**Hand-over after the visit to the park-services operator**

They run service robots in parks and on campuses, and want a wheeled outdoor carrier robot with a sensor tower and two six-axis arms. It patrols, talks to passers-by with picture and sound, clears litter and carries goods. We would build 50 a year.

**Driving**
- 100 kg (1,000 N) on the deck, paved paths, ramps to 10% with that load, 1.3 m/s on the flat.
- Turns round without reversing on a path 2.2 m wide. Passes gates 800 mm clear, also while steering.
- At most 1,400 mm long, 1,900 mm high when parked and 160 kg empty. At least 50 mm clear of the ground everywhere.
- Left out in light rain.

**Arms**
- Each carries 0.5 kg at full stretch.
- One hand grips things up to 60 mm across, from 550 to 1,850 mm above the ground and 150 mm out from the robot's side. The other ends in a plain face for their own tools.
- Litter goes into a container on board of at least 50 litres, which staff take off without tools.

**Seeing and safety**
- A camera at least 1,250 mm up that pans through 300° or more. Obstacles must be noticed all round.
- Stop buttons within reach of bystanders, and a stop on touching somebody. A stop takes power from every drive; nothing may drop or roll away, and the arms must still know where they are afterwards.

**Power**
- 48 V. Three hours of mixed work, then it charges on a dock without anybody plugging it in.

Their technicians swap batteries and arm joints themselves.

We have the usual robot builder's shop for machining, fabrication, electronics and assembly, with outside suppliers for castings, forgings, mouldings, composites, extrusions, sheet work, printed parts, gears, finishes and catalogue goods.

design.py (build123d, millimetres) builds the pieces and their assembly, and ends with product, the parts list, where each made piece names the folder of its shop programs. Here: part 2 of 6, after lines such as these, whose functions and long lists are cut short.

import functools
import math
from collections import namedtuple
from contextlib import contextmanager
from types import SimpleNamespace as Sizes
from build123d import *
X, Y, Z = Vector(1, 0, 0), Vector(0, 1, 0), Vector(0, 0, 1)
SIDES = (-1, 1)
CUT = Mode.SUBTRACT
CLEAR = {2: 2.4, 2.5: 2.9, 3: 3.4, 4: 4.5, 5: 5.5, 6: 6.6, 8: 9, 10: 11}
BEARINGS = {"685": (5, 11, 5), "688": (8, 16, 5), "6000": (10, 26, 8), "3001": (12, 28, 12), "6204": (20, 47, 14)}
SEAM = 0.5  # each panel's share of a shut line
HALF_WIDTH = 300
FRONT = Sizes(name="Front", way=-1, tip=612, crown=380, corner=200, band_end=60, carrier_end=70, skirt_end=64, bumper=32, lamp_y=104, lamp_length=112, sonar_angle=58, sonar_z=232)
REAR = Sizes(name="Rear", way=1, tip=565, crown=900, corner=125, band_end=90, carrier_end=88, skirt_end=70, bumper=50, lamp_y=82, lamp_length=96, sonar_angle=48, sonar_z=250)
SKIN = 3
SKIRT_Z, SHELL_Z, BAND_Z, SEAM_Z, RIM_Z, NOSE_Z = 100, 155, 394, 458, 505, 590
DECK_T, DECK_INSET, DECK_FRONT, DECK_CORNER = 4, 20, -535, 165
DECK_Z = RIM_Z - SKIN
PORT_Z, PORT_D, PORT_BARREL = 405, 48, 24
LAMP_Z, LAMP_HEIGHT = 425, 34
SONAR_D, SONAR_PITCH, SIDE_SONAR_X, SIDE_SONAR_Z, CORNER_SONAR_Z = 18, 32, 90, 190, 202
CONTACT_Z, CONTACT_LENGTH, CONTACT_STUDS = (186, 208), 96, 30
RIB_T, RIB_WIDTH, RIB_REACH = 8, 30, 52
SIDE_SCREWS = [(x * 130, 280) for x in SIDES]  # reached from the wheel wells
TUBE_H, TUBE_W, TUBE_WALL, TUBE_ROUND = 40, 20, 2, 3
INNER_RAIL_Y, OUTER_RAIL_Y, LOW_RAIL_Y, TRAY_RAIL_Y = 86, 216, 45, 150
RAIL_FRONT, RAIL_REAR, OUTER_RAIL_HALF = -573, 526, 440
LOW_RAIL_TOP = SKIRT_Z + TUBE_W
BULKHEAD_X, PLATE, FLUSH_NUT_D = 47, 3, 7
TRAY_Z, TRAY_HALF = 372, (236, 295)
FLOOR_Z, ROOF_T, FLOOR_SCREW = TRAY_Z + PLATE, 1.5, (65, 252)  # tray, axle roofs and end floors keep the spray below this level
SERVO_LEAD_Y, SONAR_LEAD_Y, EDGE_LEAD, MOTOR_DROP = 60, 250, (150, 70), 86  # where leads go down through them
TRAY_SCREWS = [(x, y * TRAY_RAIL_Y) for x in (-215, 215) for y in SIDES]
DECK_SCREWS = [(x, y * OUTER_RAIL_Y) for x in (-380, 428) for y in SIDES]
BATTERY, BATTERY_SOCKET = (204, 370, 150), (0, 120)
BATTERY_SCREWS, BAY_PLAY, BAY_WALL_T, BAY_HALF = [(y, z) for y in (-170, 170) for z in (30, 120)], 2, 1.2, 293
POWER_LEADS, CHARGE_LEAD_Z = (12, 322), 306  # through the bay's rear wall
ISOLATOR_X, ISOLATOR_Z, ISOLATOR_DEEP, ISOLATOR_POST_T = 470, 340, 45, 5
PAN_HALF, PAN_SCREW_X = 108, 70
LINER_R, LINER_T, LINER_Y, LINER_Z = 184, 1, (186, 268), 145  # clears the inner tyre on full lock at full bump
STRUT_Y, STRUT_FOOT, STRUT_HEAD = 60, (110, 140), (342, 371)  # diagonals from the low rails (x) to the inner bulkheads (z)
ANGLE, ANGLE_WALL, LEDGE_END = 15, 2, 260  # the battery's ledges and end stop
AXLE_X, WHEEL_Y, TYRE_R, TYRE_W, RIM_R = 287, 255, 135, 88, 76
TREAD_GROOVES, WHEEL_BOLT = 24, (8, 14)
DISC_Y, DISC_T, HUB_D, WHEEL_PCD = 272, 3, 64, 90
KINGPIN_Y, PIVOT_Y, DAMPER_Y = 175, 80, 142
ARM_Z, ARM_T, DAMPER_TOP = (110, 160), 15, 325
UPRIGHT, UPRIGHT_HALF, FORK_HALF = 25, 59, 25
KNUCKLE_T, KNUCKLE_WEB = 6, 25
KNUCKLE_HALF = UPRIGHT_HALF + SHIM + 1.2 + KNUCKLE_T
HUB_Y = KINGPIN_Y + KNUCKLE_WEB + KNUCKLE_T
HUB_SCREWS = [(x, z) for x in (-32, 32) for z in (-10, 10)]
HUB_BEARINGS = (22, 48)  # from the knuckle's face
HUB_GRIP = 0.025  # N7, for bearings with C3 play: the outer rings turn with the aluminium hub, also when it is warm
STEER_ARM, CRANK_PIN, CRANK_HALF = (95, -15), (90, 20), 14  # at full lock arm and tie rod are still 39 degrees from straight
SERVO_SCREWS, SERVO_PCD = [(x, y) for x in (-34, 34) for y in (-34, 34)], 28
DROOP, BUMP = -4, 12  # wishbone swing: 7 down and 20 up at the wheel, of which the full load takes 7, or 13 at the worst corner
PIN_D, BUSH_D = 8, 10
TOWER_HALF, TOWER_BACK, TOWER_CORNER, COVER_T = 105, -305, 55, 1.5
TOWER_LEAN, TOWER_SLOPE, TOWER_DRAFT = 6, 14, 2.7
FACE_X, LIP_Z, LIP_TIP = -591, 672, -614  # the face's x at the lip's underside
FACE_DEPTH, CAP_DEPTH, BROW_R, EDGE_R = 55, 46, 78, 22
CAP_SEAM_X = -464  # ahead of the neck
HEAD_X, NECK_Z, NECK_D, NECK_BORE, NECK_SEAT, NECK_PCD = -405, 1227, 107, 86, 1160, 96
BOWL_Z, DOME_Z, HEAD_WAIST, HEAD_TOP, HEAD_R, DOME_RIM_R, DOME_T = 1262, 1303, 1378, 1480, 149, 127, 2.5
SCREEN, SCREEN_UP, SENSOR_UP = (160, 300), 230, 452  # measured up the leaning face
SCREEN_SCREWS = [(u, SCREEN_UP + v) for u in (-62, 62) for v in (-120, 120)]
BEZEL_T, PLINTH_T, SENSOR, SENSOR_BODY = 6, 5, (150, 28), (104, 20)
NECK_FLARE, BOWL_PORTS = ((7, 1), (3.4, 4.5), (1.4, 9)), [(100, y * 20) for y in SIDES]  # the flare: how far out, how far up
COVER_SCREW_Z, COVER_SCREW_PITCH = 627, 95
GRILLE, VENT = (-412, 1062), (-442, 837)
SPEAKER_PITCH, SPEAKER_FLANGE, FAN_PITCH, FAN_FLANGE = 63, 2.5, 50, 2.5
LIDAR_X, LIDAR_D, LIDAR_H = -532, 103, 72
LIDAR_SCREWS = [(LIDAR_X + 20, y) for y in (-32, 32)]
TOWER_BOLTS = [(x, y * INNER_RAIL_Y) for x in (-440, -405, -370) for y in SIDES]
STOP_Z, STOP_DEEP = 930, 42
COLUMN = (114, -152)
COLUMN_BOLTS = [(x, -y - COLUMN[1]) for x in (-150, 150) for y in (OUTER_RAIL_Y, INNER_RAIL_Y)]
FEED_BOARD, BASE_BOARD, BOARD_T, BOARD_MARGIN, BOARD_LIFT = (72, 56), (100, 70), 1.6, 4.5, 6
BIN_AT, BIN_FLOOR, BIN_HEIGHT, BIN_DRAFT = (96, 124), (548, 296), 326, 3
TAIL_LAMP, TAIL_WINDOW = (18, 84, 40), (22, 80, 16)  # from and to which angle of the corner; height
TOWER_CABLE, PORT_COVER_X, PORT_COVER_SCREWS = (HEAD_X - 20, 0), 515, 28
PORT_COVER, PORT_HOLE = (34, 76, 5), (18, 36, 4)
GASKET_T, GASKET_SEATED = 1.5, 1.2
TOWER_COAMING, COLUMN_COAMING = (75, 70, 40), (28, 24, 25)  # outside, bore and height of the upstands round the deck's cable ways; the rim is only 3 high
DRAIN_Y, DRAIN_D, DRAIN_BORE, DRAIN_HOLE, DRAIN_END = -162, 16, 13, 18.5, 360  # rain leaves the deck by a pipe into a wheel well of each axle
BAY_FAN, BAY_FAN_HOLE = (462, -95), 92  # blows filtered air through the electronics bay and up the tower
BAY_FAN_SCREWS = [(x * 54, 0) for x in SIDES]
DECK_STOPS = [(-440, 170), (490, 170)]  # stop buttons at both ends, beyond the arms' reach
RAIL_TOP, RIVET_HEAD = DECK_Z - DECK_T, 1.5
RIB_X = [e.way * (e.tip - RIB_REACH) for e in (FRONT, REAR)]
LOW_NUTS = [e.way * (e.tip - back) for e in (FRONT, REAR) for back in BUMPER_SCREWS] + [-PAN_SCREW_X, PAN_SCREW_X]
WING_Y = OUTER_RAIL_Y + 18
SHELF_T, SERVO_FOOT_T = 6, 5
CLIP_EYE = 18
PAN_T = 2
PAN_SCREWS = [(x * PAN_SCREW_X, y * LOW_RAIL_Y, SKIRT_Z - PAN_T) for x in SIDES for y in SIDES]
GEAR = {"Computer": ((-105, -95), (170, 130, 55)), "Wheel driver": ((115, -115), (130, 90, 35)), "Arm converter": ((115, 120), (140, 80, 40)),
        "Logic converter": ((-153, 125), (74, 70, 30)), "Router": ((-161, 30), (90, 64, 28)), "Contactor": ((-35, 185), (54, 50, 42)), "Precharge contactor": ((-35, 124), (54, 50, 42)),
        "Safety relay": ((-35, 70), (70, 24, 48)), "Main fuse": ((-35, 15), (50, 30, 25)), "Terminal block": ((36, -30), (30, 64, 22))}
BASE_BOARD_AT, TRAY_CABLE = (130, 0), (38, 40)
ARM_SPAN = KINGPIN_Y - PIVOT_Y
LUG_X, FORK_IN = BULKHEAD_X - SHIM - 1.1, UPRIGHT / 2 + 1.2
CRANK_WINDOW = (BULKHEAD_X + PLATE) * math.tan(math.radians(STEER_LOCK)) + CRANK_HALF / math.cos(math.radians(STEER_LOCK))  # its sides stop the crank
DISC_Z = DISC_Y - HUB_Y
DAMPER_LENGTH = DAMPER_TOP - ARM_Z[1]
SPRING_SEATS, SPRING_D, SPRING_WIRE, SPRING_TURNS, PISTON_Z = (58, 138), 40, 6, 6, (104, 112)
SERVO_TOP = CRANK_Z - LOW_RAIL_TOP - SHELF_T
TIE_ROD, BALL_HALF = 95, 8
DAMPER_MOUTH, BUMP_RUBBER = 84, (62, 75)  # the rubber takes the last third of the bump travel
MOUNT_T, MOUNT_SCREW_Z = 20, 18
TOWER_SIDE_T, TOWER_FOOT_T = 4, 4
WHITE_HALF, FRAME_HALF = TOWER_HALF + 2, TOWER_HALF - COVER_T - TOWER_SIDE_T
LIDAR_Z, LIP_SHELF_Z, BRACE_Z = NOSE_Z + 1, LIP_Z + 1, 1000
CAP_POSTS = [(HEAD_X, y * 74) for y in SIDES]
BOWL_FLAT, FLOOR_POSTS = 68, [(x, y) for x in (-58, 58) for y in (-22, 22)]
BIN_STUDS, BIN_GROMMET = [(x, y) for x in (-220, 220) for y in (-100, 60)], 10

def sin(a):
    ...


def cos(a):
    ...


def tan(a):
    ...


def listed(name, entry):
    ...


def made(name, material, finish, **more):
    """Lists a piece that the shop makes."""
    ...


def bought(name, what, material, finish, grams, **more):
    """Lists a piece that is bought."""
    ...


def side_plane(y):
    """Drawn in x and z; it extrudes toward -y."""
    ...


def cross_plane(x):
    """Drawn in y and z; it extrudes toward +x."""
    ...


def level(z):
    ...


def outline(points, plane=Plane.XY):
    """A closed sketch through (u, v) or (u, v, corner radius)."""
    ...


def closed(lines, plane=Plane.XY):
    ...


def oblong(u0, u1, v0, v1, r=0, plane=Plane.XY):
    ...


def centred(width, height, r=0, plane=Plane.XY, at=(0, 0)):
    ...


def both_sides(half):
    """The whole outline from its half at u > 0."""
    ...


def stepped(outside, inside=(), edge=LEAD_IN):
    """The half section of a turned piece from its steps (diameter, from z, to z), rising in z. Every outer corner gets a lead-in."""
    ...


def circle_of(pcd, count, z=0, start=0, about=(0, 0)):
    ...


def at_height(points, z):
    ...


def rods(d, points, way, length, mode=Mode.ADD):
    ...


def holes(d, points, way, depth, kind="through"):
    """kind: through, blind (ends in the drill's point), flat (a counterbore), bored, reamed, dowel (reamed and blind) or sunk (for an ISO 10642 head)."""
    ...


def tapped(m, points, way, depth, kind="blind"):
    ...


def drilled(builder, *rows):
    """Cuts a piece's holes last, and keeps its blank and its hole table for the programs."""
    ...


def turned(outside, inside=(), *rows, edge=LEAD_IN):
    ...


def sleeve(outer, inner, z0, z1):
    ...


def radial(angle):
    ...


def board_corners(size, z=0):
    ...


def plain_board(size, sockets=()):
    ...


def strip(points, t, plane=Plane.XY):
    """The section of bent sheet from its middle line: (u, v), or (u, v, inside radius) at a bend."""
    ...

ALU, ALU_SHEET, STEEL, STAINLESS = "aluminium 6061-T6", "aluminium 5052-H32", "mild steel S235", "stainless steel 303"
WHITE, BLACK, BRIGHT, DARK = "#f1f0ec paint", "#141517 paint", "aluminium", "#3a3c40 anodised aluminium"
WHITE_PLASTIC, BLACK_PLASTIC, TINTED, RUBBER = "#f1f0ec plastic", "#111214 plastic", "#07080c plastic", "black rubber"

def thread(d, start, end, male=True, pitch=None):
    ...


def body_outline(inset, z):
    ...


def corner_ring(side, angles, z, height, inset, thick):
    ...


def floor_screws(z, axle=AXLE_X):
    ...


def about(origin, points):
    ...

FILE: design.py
@made("Deck", ALU_SHEET, "#1d1c18 paint")
def make_deck():
    with BuildPart() as deck:
        extrude(body_outline(DECK_INSET, DECK_Z), -DECK_T)
        rods(16, at_height(TOWER_BOLTS + about(COLUMN, COLUMN_BOLTS), DECK_Z), -Z, DECK_T, CUT)  # round the rivet nuts and their spacers
        for bore, points in ((TOWER_COAMING[1], [TOWER_CABLE]), (COLUMN_COAMING[1], [COLUMN]), (DRAIN_BORE, deck_drains())):
            rods(bore, at_height(points, DECK_Z), -Z, DECK_T, CUT)
        rods(22.3, at_height(DECK_STOPS, DECK_Z), -Z, DECK_T, CUT)  # IEC 60947-5-1 panel holes
        rods(CLEAR[5], at_height(DECK_SCREWS, DECK_Z), -Z, DECK_T, CUT)
        extrude(centred(*PORT_HOLE, level(DECK_Z), (PORT_COVER_X, 0)), -DECK_T, mode=CUT)  # for a cargo module's lead
        rods(FLUSH_NUT_D, at_height(about(BIN_AT, BIN_STUDS), DECK_Z), -Z, DECK_T, CUT)
        return drilled(deck, tapped(3, [(PORT_COVER_X, y * PORT_COVER_SCREWS, DECK_Z) for y in SIDES], -Z, DECK_T, "through"))


def deck_drains():
    return [(way * AXLE_X, way * DRAIN_Y) for way in SIDES]


def coaming(outside, bore, height):
    return sleeve(outside, bore, DECK_Z, DECK_Z + height)


@made("Tower coaming", ALU, "#1d1c18 paint")
def make_tower_coaming():
    return coaming(*TOWER_COAMING)


@made("Column coaming", ALU, "#1d1c18 paint")
def make_column_coaming():
    return coaming(*COLUMN_COAMING)


@made("Drain pipe", ALU, "#1d1c18 paint")
def make_drain_pipe():
    return sleeve(DRAIN_D, DRAIN_BORE, DRAIN_END, RAIL_TOP)


@made("Port gasket", "rubber EPDM", RUBBER)
def make_port_gasket():  # drawn free
    with BuildPart() as gasket:
        extrude(centred(PORT_COVER[0] - 1, PORT_COVER[1] - 1, PORT_COVER[2]), GASKET_T)
        extrude(centred(*PORT_HOLE), GASKET_T, mode=CUT)
        rods(CLEAR[3], [(0, y * PORT_COVER_SCREWS, 0) for y in SIDES], Z, GASKET_T, CUT)
    return gasket.part


@made("Port cover", ALU_SHEET, "#1d1c18 paint")
def make_port_cover():
    with BuildPart() as cover:
        extrude(centred(*PORT_COVER), PLATE)
        return drilled(cover, holes(CLEAR[3], [(0, y * PORT_COVER_SCREWS, PLATE) for y in SIDES], -Z, PLATE, "sunk"))


@bought("Bay fan", "louvred filter fan for a 92 cut-out, IP54, 12 V 4 W, 60 m3/h, with thermostat", "ABS", BLACK_PLASTIC, 180)
def make_bay_fan():  # its flange lies under the floor, and its mat is changed from there
    with BuildPart() as fan:
        extrude(centred(BAY_FAN_HOLE + 30, BAY_FAN_HOLE + 16, 4), -4)
        rods(CLEAR[5], at_height(BAY_FAN_SCREWS, 0), -Z, 4, CUT)
        extrude(centred(BAY_FAN_HOLE - 0.4, BAY_FAN_HOLE - 0.4, 3), 28)
        rods(86, [(0, 0, -1)], Z, 29, CUT)
        extrude([centred(60, 5, 2, at=(0, 7.5 * k)) for k in range(-4, 5)], -4, mode=CUT)
        rods(34, [(0, 0, 4)], Z, 24)
        with Locations((0, 0, 16)), PolarLocations(30, 7):
            Box(27, 22, 1.5, rotation=(35, 0, 0))
    return fan.part


@bought("Ultrasonic pair", "sealed ultrasonic range sensor, two transducers, 12 V 0.2 W", "ABS", "#eeeadb plastic", 35)
def make_ultrasonic_pair():
    eyes = [(0, y * SONAR_PITCH / 2) for y in SIDES]
    with BuildPart() as sensor:
        extrude(centred(26, SONAR_PITCH + 26, 13), 4)
        rods(SONAR_D, at_height(eyes, 0), -Z, 16)
        rods(22, at_height(eyes, 0), Z, 8)
        rods(15, at_height(eyes, 6), Z, 2, CUT)
    return sensor.part


def port_camera(bezel):
    return turned([(PORT_BARREL, -28, 0), (bezel, 0, 4)], [(0, -28, 2), (14, 2, 4)], edge=1.5)


@bought("Side camera", "fisheye camera with 48 bezel, 12 V 1 W", "aluminium and glass", BLACK_PLASTIC, 45)
def make_side_camera():
    return port_camera(PORT_D)


@bought("End camera", "fisheye camera with 32 bezel, 12 V 1 W", "aluminium and glass", BLACK_PLASTIC, 35)
def make_end_camera():
    return port_camera(32)


def led_lamp(length):
    with BuildPart() as lamp:
        extrude(centred(length, LAMP_HEIGHT, LAMP_HEIGHT / 2), -24)
        extrude(centred(length - 8, LAMP_HEIGHT - 8, LAMP_HEIGHT / 2 - 4), -2, mode=CUT)
        rods(20, [(x * (length / 2 - 20), 0, -2) for x in (-1, 0, 1)], Z, 1.5)
    return lamp.part


@bought("Front lamp", "sealed LED lamp 112 x 34, 12 V 6 W", "PC", "#8d9094 plastic", 90)
def make_front_lamp():
    return led_lamp(FRONT.lamp_length)


@bought("Rear lamp", "sealed LED lamp 96 x 34, 12 V 4 W", "PC", "#c9ccd0 plastic", 75)
def make_rear_lamp():
    return led_lamp(REAR.lamp_length)


@bought("Tail lamp", "flexible LED tail and turn lamp strip, 12 V 2 W", "PC", "#6e1a12 plastic", 26)
def make_tail_lamp():
    with BuildPart() as lamp:
        add(corner_ring(1, (TAIL_WINDOW[0] + 0.3, TAIL_WINDOW[1] - 0.3), 0, TAIL_WINDOW[2] - 1, -2, SKIN + 1.95))
        add(corner_ring(1, TAIL_LAMP[:2], 0, TAIL_LAMP[2], -1.3, 1.2))  # the tail lamp's lens, round the turn lamp's
    return lamp.part


@bought("Charging contact", "charging contact strip 96 x 10, 60 V 20 A, two M5 studs", "brass", "brass", 45, threads=[thread(5, (x * CONTACT_STUDS, 0, -1), (x * CONTACT_STUDS, 0, -14)) for x in SIDES])
def make_charging_contact():
    with BuildPart() as contact:
        extrude(centred(CONTACT_LENGTH, 10, 5), 5)
        fillet(contact.faces().sort_by(Axis.Z)[-1].edges(), 2)
        rods(5, [(x * CONTACT_STUDS, 0, 0) for x in SIDES], -Z, 14)
    return contact.part


# ======== Welded chassis and what it carries


def frame_tube(x0, x1, flat, *rows):
    """A 40 x 20 tube along x with its top at z = 0, upright or lying flat."""
    wide, high = (TUBE_H, TUBE_W) if flat else (TUBE_W, TUBE_H)
    with BuildPart() as tube:
        extrude(centred(wide, high, TUBE_ROUND, cross_plane(x0), (0, -high / 2)), x1 - x0)
        extrude(centred(wide - 2 * TUBE_WALL, high - 2 * TUBE_WALL, TUBE_ROUND - TUBE_WALL, cross_plane(x0), (0, -high / 2)), x1 - x0, mode=CUT)
        return drilled(tube, *rows)


def along(xs, z=0):
    return [(x, 0, z) for x in sorted(set(xs))]


def rib_holes(xs):
    """The screw's head passes the bottom wall and bears on the top one."""
    return holes(11, along(xs, -TUBE_W), Z, TUBE_WALL) + holes(CLEAR[5], along(xs), -Z, TUBE_WALL)


def nut_holes(bolts):
    return holes(11, along(x for x, _ in bolts), -Z, TUBE_WALL)


@made("Inner rail", STEEL, BLACK)
def make_inner_rail():
    return frame_tube(RAIL_FRONT, RAIL_REAR, False, nut_holes(TOWER_BOLTS + about(COLUMN, COLUMN_BOLTS)))


@made("Outer rail", STEEL, BLACK)
def make_outer_rail():
    return frame_tube(-OUTER_RAIL_HALF, OUTER_RAIL_HALF, False, nut_holes(about(COLUMN, COLUMN_BOLTS)), holes(FLUSH_NUT_D, along(x for x, _ in DECK_SCREWS), -Z, TUBE_WALL))


@made("Low rail", STEEL, BLACK)
def make_low_rail():
    return frame_tube(RAIL_FRONT, RAIL_REAR, True, rib_holes(RIB_X), holes(FLUSH_NUT_D, along(LOW_NUTS, -TUBE_W), Z, TUBE_WALL))


@made("Tray rail", STEEL, BLACK)
def make_tray_rail():
    half = AXLE_X - BULKHEAD_X - PLATE
    return frame_tube(-half, half, True, holes(FLUSH_NUT_D, along(x for x, _ in TRAY_SCREWS), -Z, TUBE_WALL))


@made("Bulkhead", STEEL, BLACK)
def make_bulkhead():
    wing, notch = WING_Y, LOW_RAIL_Y + TUBE_H / 2 + 0.5
    liner_top = LINER_Z + math.sqrt((LINER_R + LINER_T) ** 2 - BULKHEAD_X ** 2)
    with BuildPart() as plate:
        extrude(outline(both_sides([(notch, LOW_RAIL_TOP), (notch, ARM_Z[0] - 14, 3), (PIVOT_Y + 15, ARM_Z[0] - 14, 12), (PIVOT_Y + 15, 240, 30),
                                    (165, liner_top, 20), (wing, liner_top), (wing, SEAM_Z, 3)]), cross_plane(0)), PLATE)
        for half, z0, z1 in ((CRANK_WINDOW, 182, 228), (88, 262, 340), (190, FLOOR_Z, 432)):  # the steering crank; cables
            extrude(oblong(-half, half, z0, z1, 10, cross_plane(0)), PLATE, mode=CUT)
        rods(PIN_D + 0.3, [(0, side * y, z) for side in SIDES for y, z in ((PIVOT_Y, ARM_Z[0]), (PIVOT_Y, ARM_Z[1]), (DAMPER_Y, DAMPER_TOP))], X, PLATE, CUT)
        rods(CLEAR[5], [(0, side * DAMPER_Y, DAMPER_TOP + MOUNT_SCREW_Z) for side in SIDES], X, PLATE, CUT)
    return plate.part


@made("Chassis strut", STEEL, BLACK)
def make_chassis_strut():
    """Four of them lead the fore-and-aft load from the low rails up to the tray rails' level."""
    (heel, toe), (low, high), wall = STRUT_FOOT, STRUT_HEAD, AXLE_X - BULKHEAD_X - PLATE
    run = (wall - toe) / (low - LOW_RAIL_TOP)
    with BuildPart() as strut:
        extrude(outline([(heel, LOW_RAIL_TOP), (toe, LOW_RAIL_TOP), (wall, low), (wall, high), (heel + run * (high - LOW_RAIL_TOP), high, 3)], side_plane(0)), PLATE / 2, both=True)
    return strut.part


@made("Axle web", "steel DC01", BLACK)
def make_axle_web():
    """Boxes an axle's two bulkheads between its roof and the outer rail, and leads that load on to the deck."""
    with BuildPart() as web:
        extrude(oblong(-BULKHEAD_X, BULKHEAD_X, FLOOR_Z, SEAM_Z, 0, side_plane(0)), ROOF_T / 2, both=True)
    return web.part


def steel_angle(length):
    with BuildPart() as angle:
        extrude(outline([(0, 0), (ANGLE, 0), (ANGLE, ANGLE_WALL), (ANGLE_WALL, ANGLE_WALL), (ANGLE_WALL, ANGLE), (0, ANGLE)]), length / 2, both=True)
    return angle.part


@made("Battery ledge", STEEL, BLACK)
def make_battery_ledge():
    return steel_angle(LEDGE_END - LOW_RAIL_Y - TUBE_H / 2)


@made("Battery stop", STEEL, BLACK)
def make_battery_stop():
    return steel_angle(BATTERY[0] + BAY_PLAY)


@made("Wheel liner", "steel DC01", BLACK)
def make_wheel_liner():
    r, half = LINER_R + LINER_T / 2, 72
    foot = radial(90 - half) * r + radial(-half) * 12
    with BuildPart() as liner:
        extrude(strip([(-foot.X, foot.Y), (0, r / cos(half), LINER_R), (foot.X, foot.Y)], LINER_T, side_plane(LINER_Y[1])), LINER_Y[1] - LINER_Y[0])
    return liner.part


@made("Servo shelf", STEEL, BLACK)
def make_servo_shelf():
    """Its width spaces the two bulkheads for welding."""
    with BuildPart() as shelf:
        extrude(centred(2 * BULKHEAD_X, 104, 4), SHELF_T)
        rods(60, [(0, 0, 0)], Z, SHELF_T, CUT)
        return drilled(shelf, tapped(5, at_height(SERVO_SCREWS, SHELF_T), -Z, SHELF_T, "through"))


@bought("Rivet nut", "knurled rivet nut M8, flat head, closed end, for an 11 hole", "steel", "zinc steel", 9)
def make_rivet_nut():
    return turned([(11.03, -22, 0), (15, 0, RIVET_HEAD)], (), tapped(8, [(0, 0, RIVET_HEAD)], -Z, 17), edge=0)


@made("Deck spacer", "stainless steel 304", "steel")
def make_deck_spacer():
    """Fills the deck's hole over a rivet nut, so that the bolt clamps onto the nut's head and leaves its crimp alone."""
    return sleeve(15.5, 8.5, RIVET_HEAD, DECK_T)


@bought("Flush rivet nut", "knurled rivet nut M5, flush head, for a 7 hole", "steel", "zinc steel", 1.6)
def make_flush_rivet_nut():
    return turned([(FLUSH_NUT_D + 0.03, -11, 0)], (), tapped(5, [(0, 0, 0)], -Z, 11, "through"), edge=0)


@bought("Cable clip", "cable clamp with edge clip for 3 mm sheet", "PA66", BLACK_PLASTIC, 2)
def make_cable_clip():
    with BuildPart() as clip:
        extrude(outline(both_sides([(1.48, 0), (1.48, -8), (2.4, -10), (3.5, -10), (3.5, CLIP_EYE)]), side_plane(6)), 12)
        rods(12, [(-3.5, 0, CLIP_EYE)], X, 7)
        rods(8.2, [(-3.5, 0, CLIP_EYE)], X, 7, CUT)
    return clip.part


@made("Belly pan", ALU_SHEET, BLACK)
def make_belly_pan():
    with BuildPart() as pan:
        wall = HALF_WIDTH - SKIN - 0.2 - PAN_T / 2
        extrude(strip(both_sides([(wall, SHELL_Z + 7), (wall, SHELL_Z - 24, 3), (wall - 32, SKIRT_Z - PAN_T / 2, 3)]), PAN_T, cross_plane(0)), PAN_HALF, both=True)
        rods(CLEAR[5], PAN_SCREWS, Z, PAN_T, CUT)
    return pan.part


@bought("Battery", "sealed lithium battery pack 48 V 30 Ah with BMS protection, thermistor, 80 A fuse and a diode-blocked charge port", "steel case", "#23406e paint", 14000)
def make_battery():
    with BuildPart() as pack:
        extrude(centred(BATTERY[0], BATTERY[2], 5, side_plane(0), (0, BATTERY[2] / 2)), BATTERY[1] / 2, both=True)
        extrude(centred(50, 30, 3, level(BATTERY[2]), BATTERY_SOCKET), 16)  # keyed power socket
        extrude(strip(both_sides([(58, BATTERY[1] / 2), (58, BATTERY[1] / 2 + 34, 8)]), 8, level(100)), 14)  # pull handle
        return drilled(pack, tapped(6, [(-BATTERY[0] / 2, y, z) for y, z in BATTERY_SCREWS], X, 12))


def bay_leads(x):
    """Hole size and places of the power leads and of the charge leads."""
    return [(d, [(x, side * y, z) for side in SIDES]) for d, y, z in ((14, *POWER_LEADS), (7, CONTACT_STUDS, CHARGE_LEAD_Z))]


def bay_wall(openings):
    low, top, slot, rib = SKIRT_Z + SEAM, TRAY_Z - SEAM, TUBE_H / 2 + SEAM, HALF_WIDTH - SKIN - RIB_WIDTH - 1
    half = [(LOW_RAIL_Y - slot, low), (LOW_RAIL_Y - slot, LOW_RAIL_TOP), (LOW_RAIL_Y + slot, LOW_RAIL_TOP), (LOW_RAIL_Y + slot, low), (BAY_HALF - 30, low), (BAY_HALF, low + 30),
            (BAY_HALF, top - RIB_T), (rib, top - RIB_T), (rib, top), (TRAY_RAIL_Y + slot, top), (TRAY_RAIL_Y + slot, TRAY_Z - TUBE_W), (TRAY_RAIL_Y - slot, TRAY_Z - TUBE_W), (TRAY_RAIL_Y - slot, top)]
    with BuildPart() as wall:
        extrude(outline(both_sides(half), cross_plane(0)), BAY_WALL_T)
        for d, points in openings:
            rods(d, points, X, BAY_WALL_T, CUT)
    return wall.part


@made("Front bay wall", "steel DC01", BLACK)
def make_front_bay_wall():
    return bay_wall([(7.5, [(0, y, LOW_RAIL_TOP + z) for y, z in BATTERY_SCREWS])])


@made("Rear bay wall", "steel DC01", BLACK)
def make_rear_bay_wall():
    return bay_wall(bay_leads(0))


@made("Axle roof", "steel DC01", BLACK)
def make_axle_roof():
    edge, ear = TRAY_HALF[1], FLOOR_SCREW[0] + 13
    half = [(edge, -BULKHEAD_X), (edge, ear, 5), (WING_Y + 1, ear, 5), (WING_Y + 1, BULKHEAD_X)]
    with BuildPart() as roof:
        extrude(outline([(p[1], p[0], *p[2:]) for p in both_sides(half)]), -ROOF_T)
        rods(FLUSH_NUT_D, floor_screws(0, 0) + [(0, SERVO_LEAD_Y, 0)], -Z, ROOF_T, CUT)
        rods(DRAIN_HOLE, [(0, DRAIN_Y, 0)], -Z, ROOF_T, CUT)
    return roof.part

@made("Isolator post", STEEL, BLACK)
def make_isolator_post():
    with BuildPart() as post:
        extrude(outline(both_sides([(64, LOW_RAIL_TOP), (64, 240, 20), (26, ISOLATOR_Z + 28, 14)]), cross_plane(0)), ISOLATOR_POST_T)
        extrude(oblong(-38, 38, 165, 235, 10, cross_plane(0)), ISOLATOR_POST_T, mode=CUT)
        rods(22.3, [(0, 0, ISOLATOR_Z)], X, ISOLATOR_POST_T, CUT)  # IEC 60947-5-1 panel hole
        rods(6.3, [(0, 0, ISOLATOR_Z - 20)], X, ISOLATOR_POST_T, CUT)  # for the peg that keeps the switch from turning
    return post.part


@bought("Isolator", "sealed battery isolator switch 60 V 100 A for a 22 hole", "PA6", "#c8201a plastic", 170, threads=[thread(22, (0, 0, 0), (14, 0, 0), pitch=1)])
def make_isolator():
    with BuildPart() as switch:
        rods(50, [(0, 0, 0)], -X, ISOLATOR_DEEP)
        rods(22, [(0, 0, 0)], X, 14)
        rods(6, [(0, 0, -20)], X, 4)
        extrude(centred(6, 19, 2, cross_plane(14)), 26)
    return switch.part




def gear_screws(name, z):
    return [(x * (GEAR[name][1][0] / 2 + 7), 0, z) for x in SIDES]


def boxed_unit(name, fins=0):
    length, width, height = GEAR[name][1]
    with BuildPart() as case:
        extrude(centred(length, width, 3), height)
        extrude(centred(length + 26, 0.7 * width, 3), PLATE)
        rods(CLEAR[5], gear_screws(name, 0), Z, PLATE, CUT)
        if fins:
            with Locations((0, 0, height)), GridLocations(0, width / (fins + 1), 1, fins):
                Box(length, width / (2 * fins), 16, mode=CUT)
    return case.part


@bought("Computer", "fanless AI computer 12 V 40 W with inertial unit and audio amplifier and two CAN ports", "aluminium and plastic", DARK, 1300)
def make_computer():
    return boxed_unit("Computer", fins=9)


@bought("Wheel driver", "two-channel servo driver 48 V 2 x 30 A with safe torque off, brake outputs and braking clamp", "aluminium and plastic", DARK, 550)
def make_wheel_driver():
    return boxed_unit("Wheel driver", fins=6)


@bought("Arm converter", "DC converter 48 V to 24 V 40 A", "aluminium and plastic", BRIGHT, 800)
def make_arm_converter():
    return boxed_unit("Arm converter", fins=6)


@bought("Logic converter", "DC converter 48 V to 12 V 15 A", "aluminium and plastic", BRIGHT, 280)
def make_logic_converter():
    return boxed_unit("Logic converter", fins=5)


@bought("Router", "5G router 12 V 6 W with a powered Ethernet port", "aluminium and plastic", BLACK, 220)
def make_router():
    return boxed_unit("Router", fins=0)


@bought("Contactor", "DC contactor 100 A with 12 V coil and mirror contact", "aluminium and plastic", BLACK_PLASTIC, 300)
def make_contactor():
    return boxed_unit("Contactor", fins=0)


@bought("Precharge contactor", "DC contactor 100 A with 12 V coil, mirror contact and a 22 ohm precharge that runs before it closes", "aluminium and plastic", BLACK_PLASTIC, 340)
def make_precharge_contactor():
    return boxed_unit("Precharge contactor", fins=0)


@bought("Safety relay", "two-channel safety relay 12 V for stop buttons and contact edges, with delayed outputs and contactor feedback", "aluminium and plastic", "#e3b81c plastic", 180)
def make_safety_relay():
    return boxed_unit("Safety relay", fins=0)


@bought("Main fuse", "two-way fuse block 58 V with 60 A and 7.5 A fuses", "aluminium and plastic", BLACK_PLASTIC, 60)
def make_main_fuse():
    return boxed_unit("Main fuse", fins=0)


@bought("Terminal block", "covered terminal block 50 A with six fuses", "aluminium and plastic", "#9a9c9e plastic", 70)
def make_terminal_block():
    return boxed_unit("Terminal block", fins=0)


def tray_nuts(z):
    return [p for name, (at, _) in GEAR.items() for p in at_height(about(at, gear_screws(name, 0)), z)]


def panel_nuts(z):
    return [(x, side * y, z) for x, y in SIDE_SCREWS for side in SIDES]


def sonar_ways(z):
    return [(SIDE_SONAR_X, side * SONAR_LEAD_Y, z) for side in SIDES]


@made("Electronics tray", ALU_SHEET, BRIGHT)
def make_electronics_tray():
    with BuildPart() as tray:
        extrude(centred(2 * TRAY_HALF[0], 2 * TRAY_HALF[1], 3), PLATE)
        rods(CLEAR[6], at_height(TRAY_SCREWS, 0), Z, PLATE, CUT)
        rods(44, at_height([TRAY_CABLE], 0), Z, PLATE, CUT)
        rods(FLUSH_NUT_D, tray_nuts(0) + panel_nuts(0) + sonar_ways(0), Z, PLATE, CUT)
        return drilled(tray, tapped(3, at_height(about(BASE_BOARD_AT, board_corners(BASE_BOARD)), PLATE), -Z, PLATE, "through"))


@made("Base board", "FR4", "green")
def make_base_board():
    return plain_board(BASE_BOARD)


# ======== Running gear: double wishbones, steered knuckles and wheels

DAMPER, ROD_END = "coil-over spring damper with bump rubber, 165 between eyes, 80 N/mm, 430 N at this length", "sealed wide-angle rod end with 24 eye, M8 female, bore 8"
STEERING_SERVO = "geared steering servo 76, 24 V 100 W, 30 N m, absolute encoder, CAN"
HUB_DRIVE = "geared hub motor 48 V 400 W, 25:1, 28 N m, with encoder and spring brake"


@made("Wishbone", "aluminium 7075-T6", BRIGHT)
def make_wishbone():
    eye = DAMPER_Y - PIVOT_Y
    with BuildPart() as arm:
        extrude(outline(both_sides([(26, 12, 8), (26, -9), (LUG_X, -9), (LUG_X, 14, 10), (FORK_HALF, 46, 10), (FORK_HALF, ARM_SPAN + 9), (FORK_IN, ARM_SPAN + 9), (FORK_IN, eye - 20, 8)])), ARM_T / 2, both=True)
        return drilled(arm, *[holes(BUSH_D, [(x * LUG_X, 0, 0)], X * -x, LUG_X - 26, "reamed") + holes(PIN_D + 0.1, [(x * FORK_HALF, y, 0) for y in (eye, ARM_SPAN)], X * -x, FORK_HALF - FORK_IN, "reamed") for x in SIDES])


@made("Upright", "aluminium 7075-T6", BRIGHT)
def make_upright():
    with BuildPart() as post:
        Box(UPRIGHT, UPRIGHT, 2 * UPRIGHT_HALF)
        return drilled(post, holes(BUSH_D, [(-UPRIGHT / 2, 0, z - TYRE_R) for z in ARM_Z], X, UPRIGHT, "reamed"), *[tapped(8, [(0, 0, z * UPRIGHT_HALF)], Z * -z, 16) for z in SIDES])


def knuckle(hand):
    """A channel round the upright; the upper ear runs on as the steering arm."""
    web, ear, half, (arm_x, arm_y) = KNUCKLE_WEB + KNUCKLE_T / 2, KNUCKLE_HALF - KNUCKLE_T / 2, 42, STEER_ARM
    with BuildPart() as channel:
        extrude(strip([(-50, ear), (web, ear, 8), (web, -ear, 8), (-50, -ear)], KNUCKLE_T, cross_plane(0)), 120, both=True)
        lower = [(half, 32), (-half, 32), (-half, -2, 6), (-14, -15, 10), (14, -15, 10), (half, -2, 6)]
        upper = lower[:4] + [(22, -15, 20), (arm_x + 10, arm_y - 13, 10), (arm_x + 13, arm_y + 9, 10), (half, 2, 6)]
        add(Solid.extrude(outline(lower), Z * -80) + Solid.extrude(outline([(hand * p[0], *p[1:]) for p in upper]), Z * 80), mode=Mode.INTERSECT)
        rods(CLEAR[6], [(x, KNUCKLE_WEB, z) for x, z in HUB_SCREWS], Y, KNUCKLE_T, CUT)
        rods(8.2, [(hand * arm_x, arm_y, 0)], Z, 80, CUT)
        return drilled(channel, *[holes(12, [(0, 0, z * KNUCKLE_HALF)], Z * -z, KNUCKLE_T, "reamed") for z in SIDES])


@made("Right knuckle", STEEL, BLACK)
def make_right_knuckle():
    return knuckle(1)


@made("Left knuckle", STEEL, BLACK)
def make_left_knuckle():
    return knuckle(-1)


@bought("Pivot bush", "flanged plain bush 8 x 10 x 10, flange 15, plastic", "acetal (POM)", "#c9b26a plastic", 0.6)
def make_pivot_bush():
    return turned([(BUSH_D + 0.03, -9, 0), (15, 0, 1)], [(PIN_D + 0.06, -9, 1)], edge=0)


@bought("Kingpin bush", "flanged plain bush 10 x 12 x 6, flange 18, plastic", "acetal (POM)", "#c9b26a plastic", 0.6)
def make_kingpin_bush():
    return turned([(12.03, -5, 0), (18, 0, 1.15)], [(10.06, -5, 1.15)], edge=0)


def damper_length(swing):
    reach = DAMPER_Y - PIVOT_Y
    return math.hypot(reach * (1 - cos(swing)), DAMPER_LENGTH - reach * sin(swing))


def damper_eye(z, half):
    rods(18, [(-half, 0, z)], X, 2 * half)
    rods(PIN_D + 0.06, [(-half, 0, z)], X, 2 * half, CUT)


@bought("Damper body", DAMPER, "steel", BLACK, 210)
def make_damper_body():
    low, high = PISTON_Z[0] + DAMPER_LENGTH - damper_length(DROOP), PISTON_Z[1] + DAMPER_LENGTH - damper_length(BUMP)
    with BuildPart() as body:
        revolve(stepped([(26, DAMPER_MOUTH, SPRING_SEATS[1]), (44, SPRING_SEATS[1], 143), (14, 143, DAMPER_LENGTH - 6)], [(10.06, DAMPER_MOUTH, low), (20.1, low, high), (0, high, DAMPER_LENGTH - 6)], 0), Axis.Z)
        damper_eye(DAMPER_LENGTH, FORK_IN - 0.2)
    return body.part


@bought("Damper rod", DAMPER, "steel", "chrome", 120)
def make_damper_rod():
    seat = SPRING_SEATS[0]
    with BuildPart() as rod:
        revolve(stepped([(10, 6, seat - 4), (44, seat - 4, seat), (27, seat, BUMP_RUBBER[0]), (10, BUMP_RUBBER[0], PISTON_Z[0]), (20, *PISTON_Z)], edge=0), Axis.Z)
        damper_eye(0, FORK_IN - 0.2)
    return rod.part


@bought("Road spring", DAMPER, "spring steel", "#b3261e paint", 140)
def make_road_spring():
    """Ground ends; 5.4 longer when free."""
    length = SPRING_SEATS[1] - SPRING_SEATS[0]
    coil = Edge.make_helix(length / SPRING_TURNS, length, (SPRING_D - SPRING_WIRE) / 2)
    with BuildPart() as spring:
        with BuildSketch(Plane(coil @ 0, z_dir=coil % 0)):
            Circle(SPRING_WIRE / 2)
        sweep(path=Wire([coil.trim(k / SPRING_TURNS / 2, (k + 1) / SPRING_TURNS / 2) for k in range(2 * SPRING_TURNS)]), is_frenet=True)
        extrude(centred(2 * SPRING_D, 2 * SPRING_D), length, mode=Mode.INTERSECT)
    return spring.part


@bought("Bump rubber", DAMPER, "rubber NR", RUBBER, 4)
def make_bump_rubber():
    return turned([(22, *BUMP_RUBBER)], [(10, *BUMP_RUBBER)], edge=1.5)


@made("Damper mount", ALU, BRIGHT)
def make_damper_mount():
    """A fork from bulkhead to bulkhead: its bridge takes the bending, and the damper's pin is only sheared."""
    with BuildPart() as mount:
        extrude(outline(both_sides([(FORK_IN, 13, 4), (FORK_IN, -10), (BULKHEAD_X, -10), (BULKHEAD_X, MOUNT_SCREW_Z + 9)]), side_plane(0)), MOUNT_T / 2, both=True)
        return drilled(mount, *[holes(PIN_D + 0.1, [(x * BULKHEAD_X, 0, 0)], X * -x, BULKHEAD_X - FORK_IN, "reamed") + tapped(5, [(x * BULKHEAD_X, 0, MOUNT_SCREW_Z)], X * -x, 11) for x in SIDES])


@bought("Steering servo", STEERING_SERVO, "aluminium and steel", DARK, 850)
def make_steering_servo():
    with BuildPart() as case:
        extrude(centred(82, 82, 7), SERVO_FOOT_T)
        rods(76, [(0, 0, 0)], Z, SERVO_TOP - 6)
        rods(40.1, [(0, 0, SERVO_TOP)], -Z, 30, CUT)
        rods(CLEAR[5], at_height(SERVO_SCREWS, 0), Z, SERVO_FOOT_T, CUT)
    return case.part


@bought("Steering servo output", STEERING_SERVO, "steel", "steel", 200)
def make_steering_servo_output():
    return turned([(40, SERVO_TOP - 29.9, SERVO_TOP), (12, SERVO_TOP, SERVO_TOP + 3)], (), tapped(6, circle_of(SERVO_PCD, 4, SERVO_TOP), -Z, 12))


@made("Steering crank", STEEL, "zinc steel")
def make_steering_crank():
    x, y = CRANK_PIN
    with BuildPart() as crank:
        half = [(x + 11, y + 10, 10), (x - 10, y + 10, 8), (x - 18, CRANK_HALF, 4), (45, CRANK_HALF, 20), (16, 24, 30), (-24, 24, 22)]
        extrude(outline(half + [(u, -v, r) for u, v, r in reversed(half)]), KNUCKLE_T)
        rods(12.3, [(0, 0, 0)], Z, KNUCKLE_T, CUT)
        rods(CLEAR[6], circle_of(SERVO_PCD, 4), Z, KNUCKLE_T, CUT)
        rods(8.2, [(x, side * y, 0) for side in SIDES], Z, KNUCKLE_T, CUT)
    return crank.part


@bought("Rod end", ROD_END, "steel", "zinc steel", 36)
def make_rod_end():
    with BuildPart() as eye:
        Cylinder(12, 9)
        revolve(outline([(9, 0), (9, 4), (30, 6.25), (36, 6.25), (36, 0)]), Axis.X)
        Sphere(7.98, mode=CUT)
        return drilled(eye, tapped(8, [(36, 0, 0)], -X, 14))


@bought("Rod end ball", ROD_END, "bearing steel", "steel", 10)
def make_rod_end_ball():
    with BuildPart() as ball:
        Sphere(7.94)
        Box(20, 20, 12, mode=Mode.INTERSECT)
        Cylinder(5.2, 2 * BALL_HALF)
        Cylinder(4.03, 2 * BALL_HALF, mode=CUT)
    return ball.part


@listed("Tie rod", {"bought": f"ROD M8x{TIE_ROD}"})
def make_tie_rod():
    return turned([(8, -TIE_ROD, 0)], edge=0)


@made("Stub axle", "steel C45", "zinc steel")
def make_stub_axle():
    end = HUB_BEARINGS[1] + BEARINGS["6204"][2] - 0.5
    return turned([(80, 0, 8), (27, 8, HUB_BEARINGS[0]), (19.99, HUB_BEARINGS[0], end)], (), tapped(6, at_height(HUB_SCREWS, 0), Z, 8, "through"), tapped(10, [(0, 0, end)], -Z, 20))


@made("Wheel hub", ALU, "#8a8c90 anodised aluminium")
def make_wheel_hub():
    seat, width = BEARINGS["6204"][1] - HUB_GRIP, BEARINGS["6204"][2]
    inner, outer = HUB_BEARINGS
    return turned([(60, inner, DISC_Z - 12), (108, DISC_Z - 12, DISC_Z), (HUB_D, DISC_Z, DISC_Z + 16)], [(seat, inner, inner + width), (seat - 5, inner + width, outer), (seat, outer, DISC_Z + 16)],
                  tapped(8, circle_of(WHEEL_PCD, 4, DISC_Z), -Z, 12, "through"), edge=0.8)


@made("Hub spacer", STAINLESS, "steel")
def make_hub_spacer():
    span = (HUB_BEARINGS[0] + BEARINGS["6204"][2], HUB_BEARINGS[1])
    return turned([(26, *span)], [(20.3, *span)])


@bought("Axle washer", "heavy washer 10.5 x 25 x 4, DIN 7349", "steel", "zinc steel", 13)
def make_axle_washer():
    return sleeve(25, 10.5, 0, 4)


@bought("Hub cap", "rubber dust plug 47 x 4", "rubber NBR", RUBBER, 8)
def make_hub_cap():
    return turned([(47.5, DISC_Z + 11, DISC_Z + 15)])


@bought("Hub drive", HUB_DRIVE, "aluminium and steel", BLACK, 2900)
def make_hub_drive():
    return turned([(84, 0, 5), (124, 5, DISC_Z - 13)], [(0, 0, 25), (50.1, 25, DISC_Z - 13)], tapped(6, at_height(HUB_SCREWS, 0), Z, 10), edge=1)


@bought("Hub drive flange", HUB_DRIVE, "steel", DARK, 800)
def make_hub_drive_flange():
    return turned([(50, 25.1, DISC_Z - 12), (108, DISC_Z - 12, DISC_Z), (HUB_D, DISC_Z, DISC_Z + 16)], [(0, 25.1, DISC_Z + 11), (47, DISC_Z + 11, DISC_Z + 16)],
                  tapped(8, circle_of(WHEEL_PCD, 4, DISC_Z), -Z, 12, "through"), edge=0.8)


WHEEL, WHEEL_MID = "pneumatic wheel 270 x 88 on a dished 6 inch steel rim, 4 holes on 90, 135 kg", WHEEL_Y - HUB_Y


@bought("Rim", WHEEL, "steel", "#101113 paint", 1050)
def make_rim():
    inner, outer, face = WHEEL_MID - 34, WHEEL_MID + 34, DISC_Z + DISC_T
    half = [(HUB_D / 2 + 0.2, DISC_Z), (58, DISC_Z), (62, face + 1), (RIM_R - 2, face + 1), (RIM_R - 2, inner - 3, 2), (RIM_R + 9, inner - 3, 1), (RIM_R + 9, inner), (RIM_R, inner), (RIM_R, outer), (RIM_R + 9, outer),
            (RIM_R + 9, outer + 4, 2), (RIM_R - 1, outer + 4, 3), (RIM_R - 4, face + 11, 2), (69, face + 10, 2), (66, face + 4, 2), (61, face + 4, 2), (57, face, 2), (HUB_D / 2 + 0.2, face)]
    with BuildPart() as rim:
        revolve(outline(half, Plane.XZ), Axis.Z)
        rods(CLEAR[8], circle_of(WHEEL_PCD, 4, DISC_Z), Z, DISC_T, CUT)
    return rim.part


@bought("Tyre", WHEEL, "rubber NR", "#1b1c1e rubber", 1350)
def make_tyre():
    half = [(34, RIM_R), (34, RIM_R + 9.5), (TYRE_W / 2, RIM_R + 17, 14), (TYRE_W / 2, TYRE_R - 1.5, 24), (15, TYRE_R), (15, TYRE_R - 4), (11, TYRE_R - 4), (11, TYRE_R)]
    with BuildPart() as tyre:
        revolve(outline([(p[1], WHEEL_MID + p[0], *p[2:]) for p in both_sides(half)], Plane.XZ), Axis.Z)
        grooves = [Solid.extrude(outline([(r, WHEEL_MID + side * z) for r, z in ((TYRE_R + 2, 13), (TYRE_R - 3, 13), (TYRE_R - 6, 30), (TYRE_R - 22, 45), (TYRE_R + 2, 45))], side_plane(1.5)), Y * -3) for side in SIDES]
        add([groove.rotate(Axis.Z, 360 * (k + side / 2) / TREAD_GROOVES) for side, groove in enumerate(grooves) for k in range(TREAD_GROOVES)], mode=CUT)
    return tyre.part


# ======== Tower and head, drawn where they stand

TOWER_FACE = Plane((FACE_X, 0, LIP_Z), x_dir=-Y, z_dir=(-cos(TOWER_LEAN), 0, sin(TOWER_LEAN)))


def face_x(z, inset=0):
    return FACE_X + (z - LIP_Z) * tan(TOWER_LEAN) + inset / cos(TOWER_LEAN)


def top_z(x, inset=0):
    return NECK_Z + (x - HEAD_X) * tan(TOWER_SLOPE) - inset / cos(TOWER_SLOPE)


def tower_profile(front, top, r, low, back):
    """The tower from the side, inset from its face and from its top."""
    x = face_x(top_z(0, top), front) / (1 - tan(TOWER_LEAN) * tan(TOWER_SLOPE))
    return [(face_x(low, front), low), (x, top_z(x, top), r), (back, top_z(back, top)), (back, low)]


def cover_line(gap, low=DECK_Z, back=TOWER_BACK + 10):
    """Where the white front and cap end and the black cover begins."""
    return tower_profile(FACE_DEPTH + gap, CAP_DEPTH + gap, 44 - gap, low, back)


@functools.cache
def front_body(inset, low, back):
    """The tower's front with its lip as a solid, inset by so much."""
    def half(x):
        return WHITE_HALF - inset - (CAP_SEAM_X - x) * tan(TOWER_DRAFT)
    with BuildPart() as front:
        extrude(outline(tower_profile(inset, inset, BROW_R - inset, low, back), side_plane(0)), 2 * TOWER_HALF, both=True)
        extrude(outline([(LIP_TIP, -half(LIP_TIP)), (back, -half(back)), (back, half(back)), (LIP_TIP, half(LIP_TIP))]), HEAD_TOP, mode=Mode.INTERSECT)
        fillet([e for e in front.edges() if abs(e.center().Y) > 50 and e.center().Z > low + 1 and e.center().X < back - 1], EDGE_R - inset)
        add(lip_body(inset, low))
    return front.part


def lip_body(inset, low):
    half, tip, root = TOWER_HALF - 6.5 - inset, LIP_TIP + inset, FACE_X + 34
    with BuildPart() as lip:
        extrude(outline([(root, -half - 2.4), (tip + 8, -half, 22 - inset), (tip - 4, 0, 560 - inset), (tip + 8, half, 22 - inset), (root, half + 2.4)], level(low)), 90)
        split(bisect_by=Plane((LIP_TIP, 0, LIP_Z + 24), z_dir=(-sin(30), 0, cos(30))).offset(-inset), keep=Keep.BOTTOM)
        fillet([e for e in lip.faces().sort_by(Axis.Z)[-1].edges() if e.center().X < root - 1], 9 - inset)
    return lip.part


def on_face(points, inset=0):
    return [TOWER_FACE.from_local_coords((u, v, -inset)) for u, v in points]


def sensor_slot(plane=Plane.XY):
    return centred(SENSOR_BODY[0] + 1, SENSOR_BODY[1] + 1, SENSOR_BODY[1] / 2 + 0.5, plane)


@made("Tower front", "ASA", WHITE_PLASTIC)
def make_tower_front():
    with BuildPart() as front:
        add(front_body(0, LIP_Z, CAP_SEAM_X))
        add(front_body(SKIN, LIP_Z - 10, CAP_SEAM_X + 10), mode=CUT)
        extrude(outline(cover_line(0), side_plane(0)), HALF_WIDTH, both=True, mode=CUT)
        extrude(sensor_slot(Plane(*on_face([(0, SENSOR_UP)], SKIN / 2), x_dir=Y, z_dir=X)), 2 * SKIN, both=True, mode=CUT)
        inward = -TOWER_FACE.z_dir
        return drilled(front, holes(CLEAR[4], on_face(SCREEN_SCREWS), inward, SKIN), holes(16, on_face([(0, SCREEN_UP)]), inward, SKIN))


def cap_body(inset, front):
    half, back = WHITE_HALF - inset, TOWER_BACK + 1 - inset
    with BuildPart() as cap:
        extrude(outline([(front, -half), (back, -half, TOWER_CORNER + 1 - inset), (back, half, TOWER_CORNER + 1 - inset), (front, half)], level(NECK_SEAT - 20)), 200)
        split(bisect_by=Plane((HEAD_X, 0, NECK_Z), z_dir=(-sin(TOWER_SLOPE), 0, cos(TOWER_SLOPE))).offset(-inset), keep=Keep.BOTTOM)
        fillet([e for e in cap.faces().sort_by(Axis.Z)[-1].edges() if e.center().X > front + 1], EDGE_R - inset)
    return cap.part


@made("Tower cap", "PA12", WHITE)
def make_tower_cap():
    with BuildPart() as cap:
        add(cap_body(0, CAP_SEAM_X + SEAM))
        add(cap_body(SKIN, CAP_SEAM_X - 5), mode=CUT)
        extrude(outline(cover_line(0), side_plane(0)), HALF_WIDTH, both=True, mode=CUT)
        rods(11, at_height(CAP_POSTS, NECK_SEAT), Z, NECK_Z - NECK_SEAT - 1.6)
        rods(3.2, at_height(CAP_POSTS, NECK_SEAT), Z, 16, CUT)
        rods(NECK_D + 1, [(HEAD_X, 0, NECK_SEAT)], Z, 200, CUT)
    return cap.part


COVER_SCREWS = [(face_x(z, FACE_DEPTH + 17), z) for z in (COVER_SCREW_Z + COVER_SCREW_PITCH * k for k in range(6))] + [(x, top_z(x, CAP_DEPTH + 19)) for x in (-445, -374)]


def square_of(centre, pitch):
    return [(centre[0] + u * pitch / 2, centre[1] + v * pitch / 2) for u in SIDES for v in SIDES]


def cover_outline(gap, low, back):
    knee = LIP_Z + (DECK_FRONT + 1 - face_x(LIP_Z, FACE_DEPTH + gap)) / tan(TOWER_LEAN)
    return [(DECK_FRONT + 1, low), (DECK_FRONT + 1, knee), *cover_line(gap, low, back)[1:]]


@made("Tower cover", ALU_SHEET, "#17191d paint")
def make_tower_cover():
    y, back, r = TOWER_HALF - COVER_T / 2, TOWER_BACK - COVER_T / 2, TOWER_CORNER - COVER_T
    slots = [(GRILLE[0], GRILLE[1] + 6.5 * k, min(76, 2 * math.sqrt(46 ** 2 - (6.5 * k) ** 2)), 3.5) for k in range(-6, 7)] + [(VENT[0], VENT[1] + 5 * k, 52, 2) for k in range(-6, 7)]
    with BuildPart() as cover:
        extrude(strip([(FACE_X, -y), (back, -y, r), (back, y, r), (FACE_X, y)], COVER_T), HEAD_TOP)
        extrude(outline(cover_outline(SEAM, DECK_Z + SEAM, TOWER_BACK + 10), side_plane(0)), HALF_WIDTH, both=True, mode=Mode.INTERSECT)
        extrude([centred(round(length), high, high / 2, side_plane(HALF_WIDTH), (x, z)) for x, z, length, high in slots], 2 * HALF_WIDTH, mode=CUT)
        rods(CLEAR[4], [(x, -HALF_WIDTH, z) for x, z in COVER_SCREWS], Y, 2 * HALF_WIDTH, CUT)
        rods(22.3, [(TOWER_BACK, 0, STOP_Z)], -X, COVER_T, CUT)  # IEC 60947-5-1 panel hole
    return cover.part


@made("Tower side", STEEL, BLACK)
def make_tower_side():
    back = TOWER_BACK - TOWER_CORNER - 1
    with BuildPart() as side:
        extrude(outline(cover_outline(2, DECK_Z + TOWER_FOOT_T, back), side_plane(TOWER_SIDE_T)), TOWER_SIDE_T)
        for z0, z1 in ((530, 650), (700, 785), (890, 980)):
            extrude(outline([(face_x(z0, 100), z0, 12), (back - 24, z0, 12), (back - 24, z1, 12), (face_x(z1, 100), z1, 12)], side_plane(TOWER_SIDE_T)), TOWER_SIDE_T, mode=CUT)
        rods(72, [(GRILLE[0], 0, GRILLE[1])], Y, TOWER_SIDE_T, CUT)
        rods(56, [(VENT[0], 0, VENT[1])], Y, TOWER_SIDE_T, CUT)
        return drilled(side, tapped(4, [(x, 0, z) for x, z in COVER_SCREWS], Y, TOWER_SIDE_T, "through"),
                       tapped(3, [(x, 0, z) for x, z in square_of(GRILLE, SPEAKER_PITCH)[::3] + square_of(VENT, FAN_PITCH)[::3]], Y, TOWER_SIDE_T, "through"))


@made("Tower foot", STEEL, BLACK)
def make_tower_foot():
    with BuildPart() as foot:
        extrude(oblong(DECK_FRONT + 2, TOWER_BACK - TOWER_CORNER + 2, -FRAME_HALF - TOWER_SIDE_T + 0.5, FRAME_HALF + TOWER_SIDE_T - 0.5, 2, level(DECK_Z)), TOWER_FOOT_T)
        extrude(oblong(DECK_FRONT + 30, HEAD_X + 24, -58, 58, 12, level(DECK_Z)), TOWER_FOOT_T, mode=CUT)
        extrude(oblong(HEAD_X, TOWER_BACK, -10, 10, 0, level(DECK_Z)), TOWER_FOOT_T, mode=CUT)  # lets rain from the grilles out
        rods(CLEAR[8], at_height(TOWER_BOLTS, DECK_Z), Z, TOWER_FOOT_T, CUT)
    return foot.part


@made("Lidar shelf", STEEL, BLACK)
def make_lidar_shelf():
    with BuildPart() as shelf:
        extrude(oblong(DECK_FRONT + 1, LIDAR_X + 45, -FRAME_HALF, FRAME_HALF, 0, level(LIDAR_Z)), -PLATE)
        rods(CLEAR[5], at_height(LIDAR_SCREWS, LIDAR_Z), -Z, PLATE, CUT)
    return shelf.part


@made("Notch cheek", STEEL, BLACK)
def make_notch_cheek():
    with BuildPart() as cheek:
        extrude(oblong(0, FRAME_HALF - LIDAR_D / 2 - 1.5, LIDAR_Z, LIP_SHELF_Z, 0, cross_plane(DECK_FRONT + 3)), PLATE)
    return cheek.part


def cross_shelf(z, tip, back):
    """Spans the tower's sides and reaches forward into the white front."""
    knee = face_x(z, FACE_DEPTH + 3)
    half = [(FRAME_HALF, back), (FRAME_HALF, knee), (FRAME_HALF - 4, knee - 4), (FRAME_HALF - 5, tip, 20)]
    with BuildPart() as shelf:
        extrude(outline([(p[1], p[0], *p[2:]) for p in both_sides(half)], level(z)), PLATE)
    return shelf.part


@made("Lip shelf", STEEL, BLACK)
def make_lip_shelf():
    return cross_shelf(LIP_SHELF_Z, LIP_TIP + 13, LIDAR_X + 30)


@made("Tower brace", STEEL, BLACK)
def make_tower_brace():
    return cross_shelf(BRACE_Z, face_x(BRACE_Z + PLATE, SKIN + PLATE), face_x(BRACE_Z, 100))


@made("Screen plate", STEEL, BLACK)
def make_screen_plate():
    plane = TOWER_FACE.offset(-SKIN)
    foot = (LIP_SHELF_Z + PLATE - LIP_Z + (SKIN + PLATE) * sin(TOWER_LEAN)) / cos(TOWER_LEAN)
    with BuildPart() as plate:
        extrude(oblong(-76, 76, foot, SCREEN_UP + 150, 0, plane), -PLATE)
        extrude(oblong(-46, 46, 40, SCREEN_UP + 70, 12, plane), -PLATE, mode=CUT)
        rods(CLEAR[4], on_face(SCREEN_SCREWS, SKIN), -plane.z_dir, PLATE, CUT)
    return plate.part


def neck_screws(z):
    return circle_of(NECK_PCD, 4, z, 45)


@made("Neck plate", STEEL, BLACK)
def make_neck_plate():
    with BuildPart() as plate:
        extrude(centred(NECK_D - 5, 2 * FRAME_HALF), -PLATE)
        rods(60, [(0, 0, 0)], -Z, PLATE, CUT)
        rods(CLEAR[5], neck_screws(0) + [(0, y, 0) for _, y in CAP_POSTS], -Z, PLATE, CUT)
    return plate.part


@made("Screen bezel", "ASA", WHITE_PLASTIC)
def make_screen_bezel():
    with BuildPart() as bezel:
        extrude(centred(SCREEN[0] + 12, SCREEN[1] + 20, 10), BEZEL_T)
        extrude(centred(SCREEN[0] + 0.6, SCREEN[1] + 0.6, 5), BEZEL_T, mode=CUT)
    return bezel.part


@made("Sensor plinth", "ASA", WHITE_PLASTIC)
def make_sensor_plinth():
    with BuildPart() as plinth:
        extrude(centred(SENSOR[0] + 8, SENSOR[1] + 8, SENSOR[1] / 2 + 4), PLINTH_T)
        extrude(sensor_slot(), PLINTH_T, mode=CUT)
    return plinth.part


@bought("Tower screen", "13 inch glass-faced display module, 12 V 9 W", "glass and aluminium", "#3b383c plastic", 650)
def make_tower_screen():
    with BuildPart() as screen:
        extrude(centred(*SCREEN, 5), 8)
        return drilled(screen, tapped(4, [(u, v - SCREEN_UP, 0) for u, v in SCREEN_SCREWS], Z, 4.8))


@bought("Sensor window", "stereo depth camera behind a glass window, USB 5 V 3 W", "aluminium and glass", TINTED, 110)
def make_sensor_window():
    with BuildPart() as sensor:
        extrude(centred(*SENSOR, SENSOR[1] / 2), 3)
        extrude(centred(*SENSOR_BODY, SENSOR_BODY[1] / 2), -24)
        extrude(centred(84, 16, 4, level(3)), -0.8, mode=CUT)
        rods(10, [(x, 0, 3) for x in (-30, -8, 12, 30)], -Z, 1.6, CUT)
    return sensor.part


LIDAR = "16-beam lidar 103 x 72, 12 V 8 W"


@bought("Lidar", LIDAR, "aluminium", BRIGHT, 700)
def make_lidar():
    return turned([(LIDAR_D, 0, 20), (LIDAR_D - 8, 20, 58), (LIDAR_D, 58, LIDAR_H)], (), tapped(5, [(x - LIDAR_X, y, 0) for x, y in LIDAR_SCREWS], Z, 9), edge=1)


@bought("Lidar window", LIDAR, "PC", "#101c4a plastic", 130)
def make_lidar_window():
    return sleeve(LIDAR_D - 2, LIDAR_D - 8, 20, 58)


@bought("Speaker", "weatherproof loudspeaker with square flange 78, 4 ohm 10 W", "steel and PP", "#2c2d2f paint", 260)
def make_speaker():
    with BuildPart() as speaker:
        extrude(centred(78, 78, 8), SPEAKER_FLANGE)
        revolve(outline([(0, SPEAKER_FLANGE), (35, SPEAKER_FLANGE), (22, 18), (28, 18), (28, 34), (0, 34)], Plane.XZ), Axis.Z)
        revolve(outline([(0, 0), (33, 0), (12, 11), (0, 5)], Plane.XZ), Axis.Z, mode=CUT)
        rods(CLEAR[3], at_height(square_of((0, 0), SPEAKER_PITCH), 0), Z, SPEAKER_FLANGE, CUT)
    return speaker.part


@bought("Fan", "fan 60 x 60 x 10, 12 V 1.5 W", "PBT", BLACK_PLASTIC, 30)
def make_fan():
    with BuildPart() as fan:
        extrude(centred(60, 60, 4), 10)
        rods(57, [(0, 0, 0)], Z, 10, CUT)
        rods(26, [(0, 0, 1)], Z, 9)
        with Locations((0, 0, 5)), PolarLocations(20.5, 7):
            Box(17.5, 10, 1, rotation=(35, 0, 0))
        rods(CLEAR[3], at_height(square_of((0, 0), FAN_PITCH), 0), Z, 10, CUT)
        rods(7.6, at_height(square_of((0, 0), FAN_PITCH), FAN_FLANGE), Z, 10, CUT)
    return fan.part


STOP_BUTTON = "low-profile emergency stop button for a 22 hole, IP65, 2 NC"


@bought("Stop button", STOP_BUTTON, "PA6", "#c8201a plastic", 55, threads=[thread(22, (0, 0, 0), (0, 0, -14), pitch=1)])
def make_stop_button():
    return turned([(20, -STOP_DEEP, -14), (22, -14, 0), (29, 0, 10), (40, 10, 22)], edge=0.8)


@bought("Panel nut", "panel nut M22 x 1", "PA6", BLACK_PLASTIC, 3, threads=[thread(22, (0, 0, 0), (0, 0, 6), False, 1)])
def make_panel_nut():
    return sleeve(30, 22, 0, 6)


@made("Neck", ALU, "#1c1d20 anodised aluminium")
def make_neck():
    return turned([(NECK_D, NECK_SEAT, BOWL_Z)], [(NECK_BORE, NECK_SEAT, BOWL_Z)], tapped(5, neck_screws(NECK_SEAT), Z, 12), tapped(5, neck_screws(BOWL_Z), -Z, 12))

@made("Neck trim", "PA12", BLACK_PLASTIC)
def make_neck_trim():
    """Flares from the upright neck onto the tower's sloping top."""
    r, up = NECK_D / 2, (-sin(TOWER_SLOPE), 0, cos(TOWER_SLOPE))
    sections = [closed([Edge.make_ellipse(r / cos(TOWER_SLOPE) + out, r + out)], Plane((0, 0, NECK_Z + z), x_dir=Y.cross(Vector(up)), z_dir=up)) for out, z in NECK_FLARE]
    with BuildPart() as trim:
        loft(sections)
        extrude(sections[0], NECK_FLARE[0][1], dir=-Z)  # a land in place of a feather edge
        rods(NECK_D + 0.4, [(0, 0, NECK_SEAT)], Z, BOWL_Z - NECK_SEAT, CUT)
    return trim.part


def bowl_body(inset, over=0):
    """A flat bottom that curves up to the dome's rim, and runs on so far past it."""
    rise, run = DOME_Z - SKIN - BOWL_Z, DOME_RIM_R - 2 - BOWL_FLAT
    r, slope = (rise ** 2 + run ** 2) / (2 * rise), 2 * math.degrees(math.atan2(rise, run))
    knee, top = BOWL_FLAT + (r - inset) * tan(slope / 2), DOME_Z + 20
    with BuildPart() as bowl:
        revolve(outline([(0, BOWL_Z + inset), (knee, BOWL_Z + inset, r - inset), (knee + (top - BOWL_Z - inset) / tan(slope), top), (0, top)], Plane.XZ), Axis.Z)
        split(bisect_by=level(DOME_Z - SKIN - 0.2 + over), keep=Keep.BOTTOM)
    return bowl.part


@made("Head bowl", "ASA", WHITE_PLASTIC)
def make_head_bowl():
    with BuildPart() as bowl:
        add(bowl_body(0))
        add(bowl_body(SKIN, 10), mode=CUT)
        return drilled(bowl, holes(CLEAR[5], neck_screws(BOWL_Z), Z, SKIN), holes(CLEAR[3], at_height(FLOOR_POSTS, BOWL_Z), Z, SKIN), holes(14, [(HEAD_CABLE_X, 0, BOWL_Z)], Z, SKIN),
                       holes(5, at_height(BOWL_PORTS, BOWL_Z + 6), Z, 12))


HEAD_CABLE_X, DOME_SHOULDER, CEMENT = 32, 88, Pos(0, 0.09, 0.1)
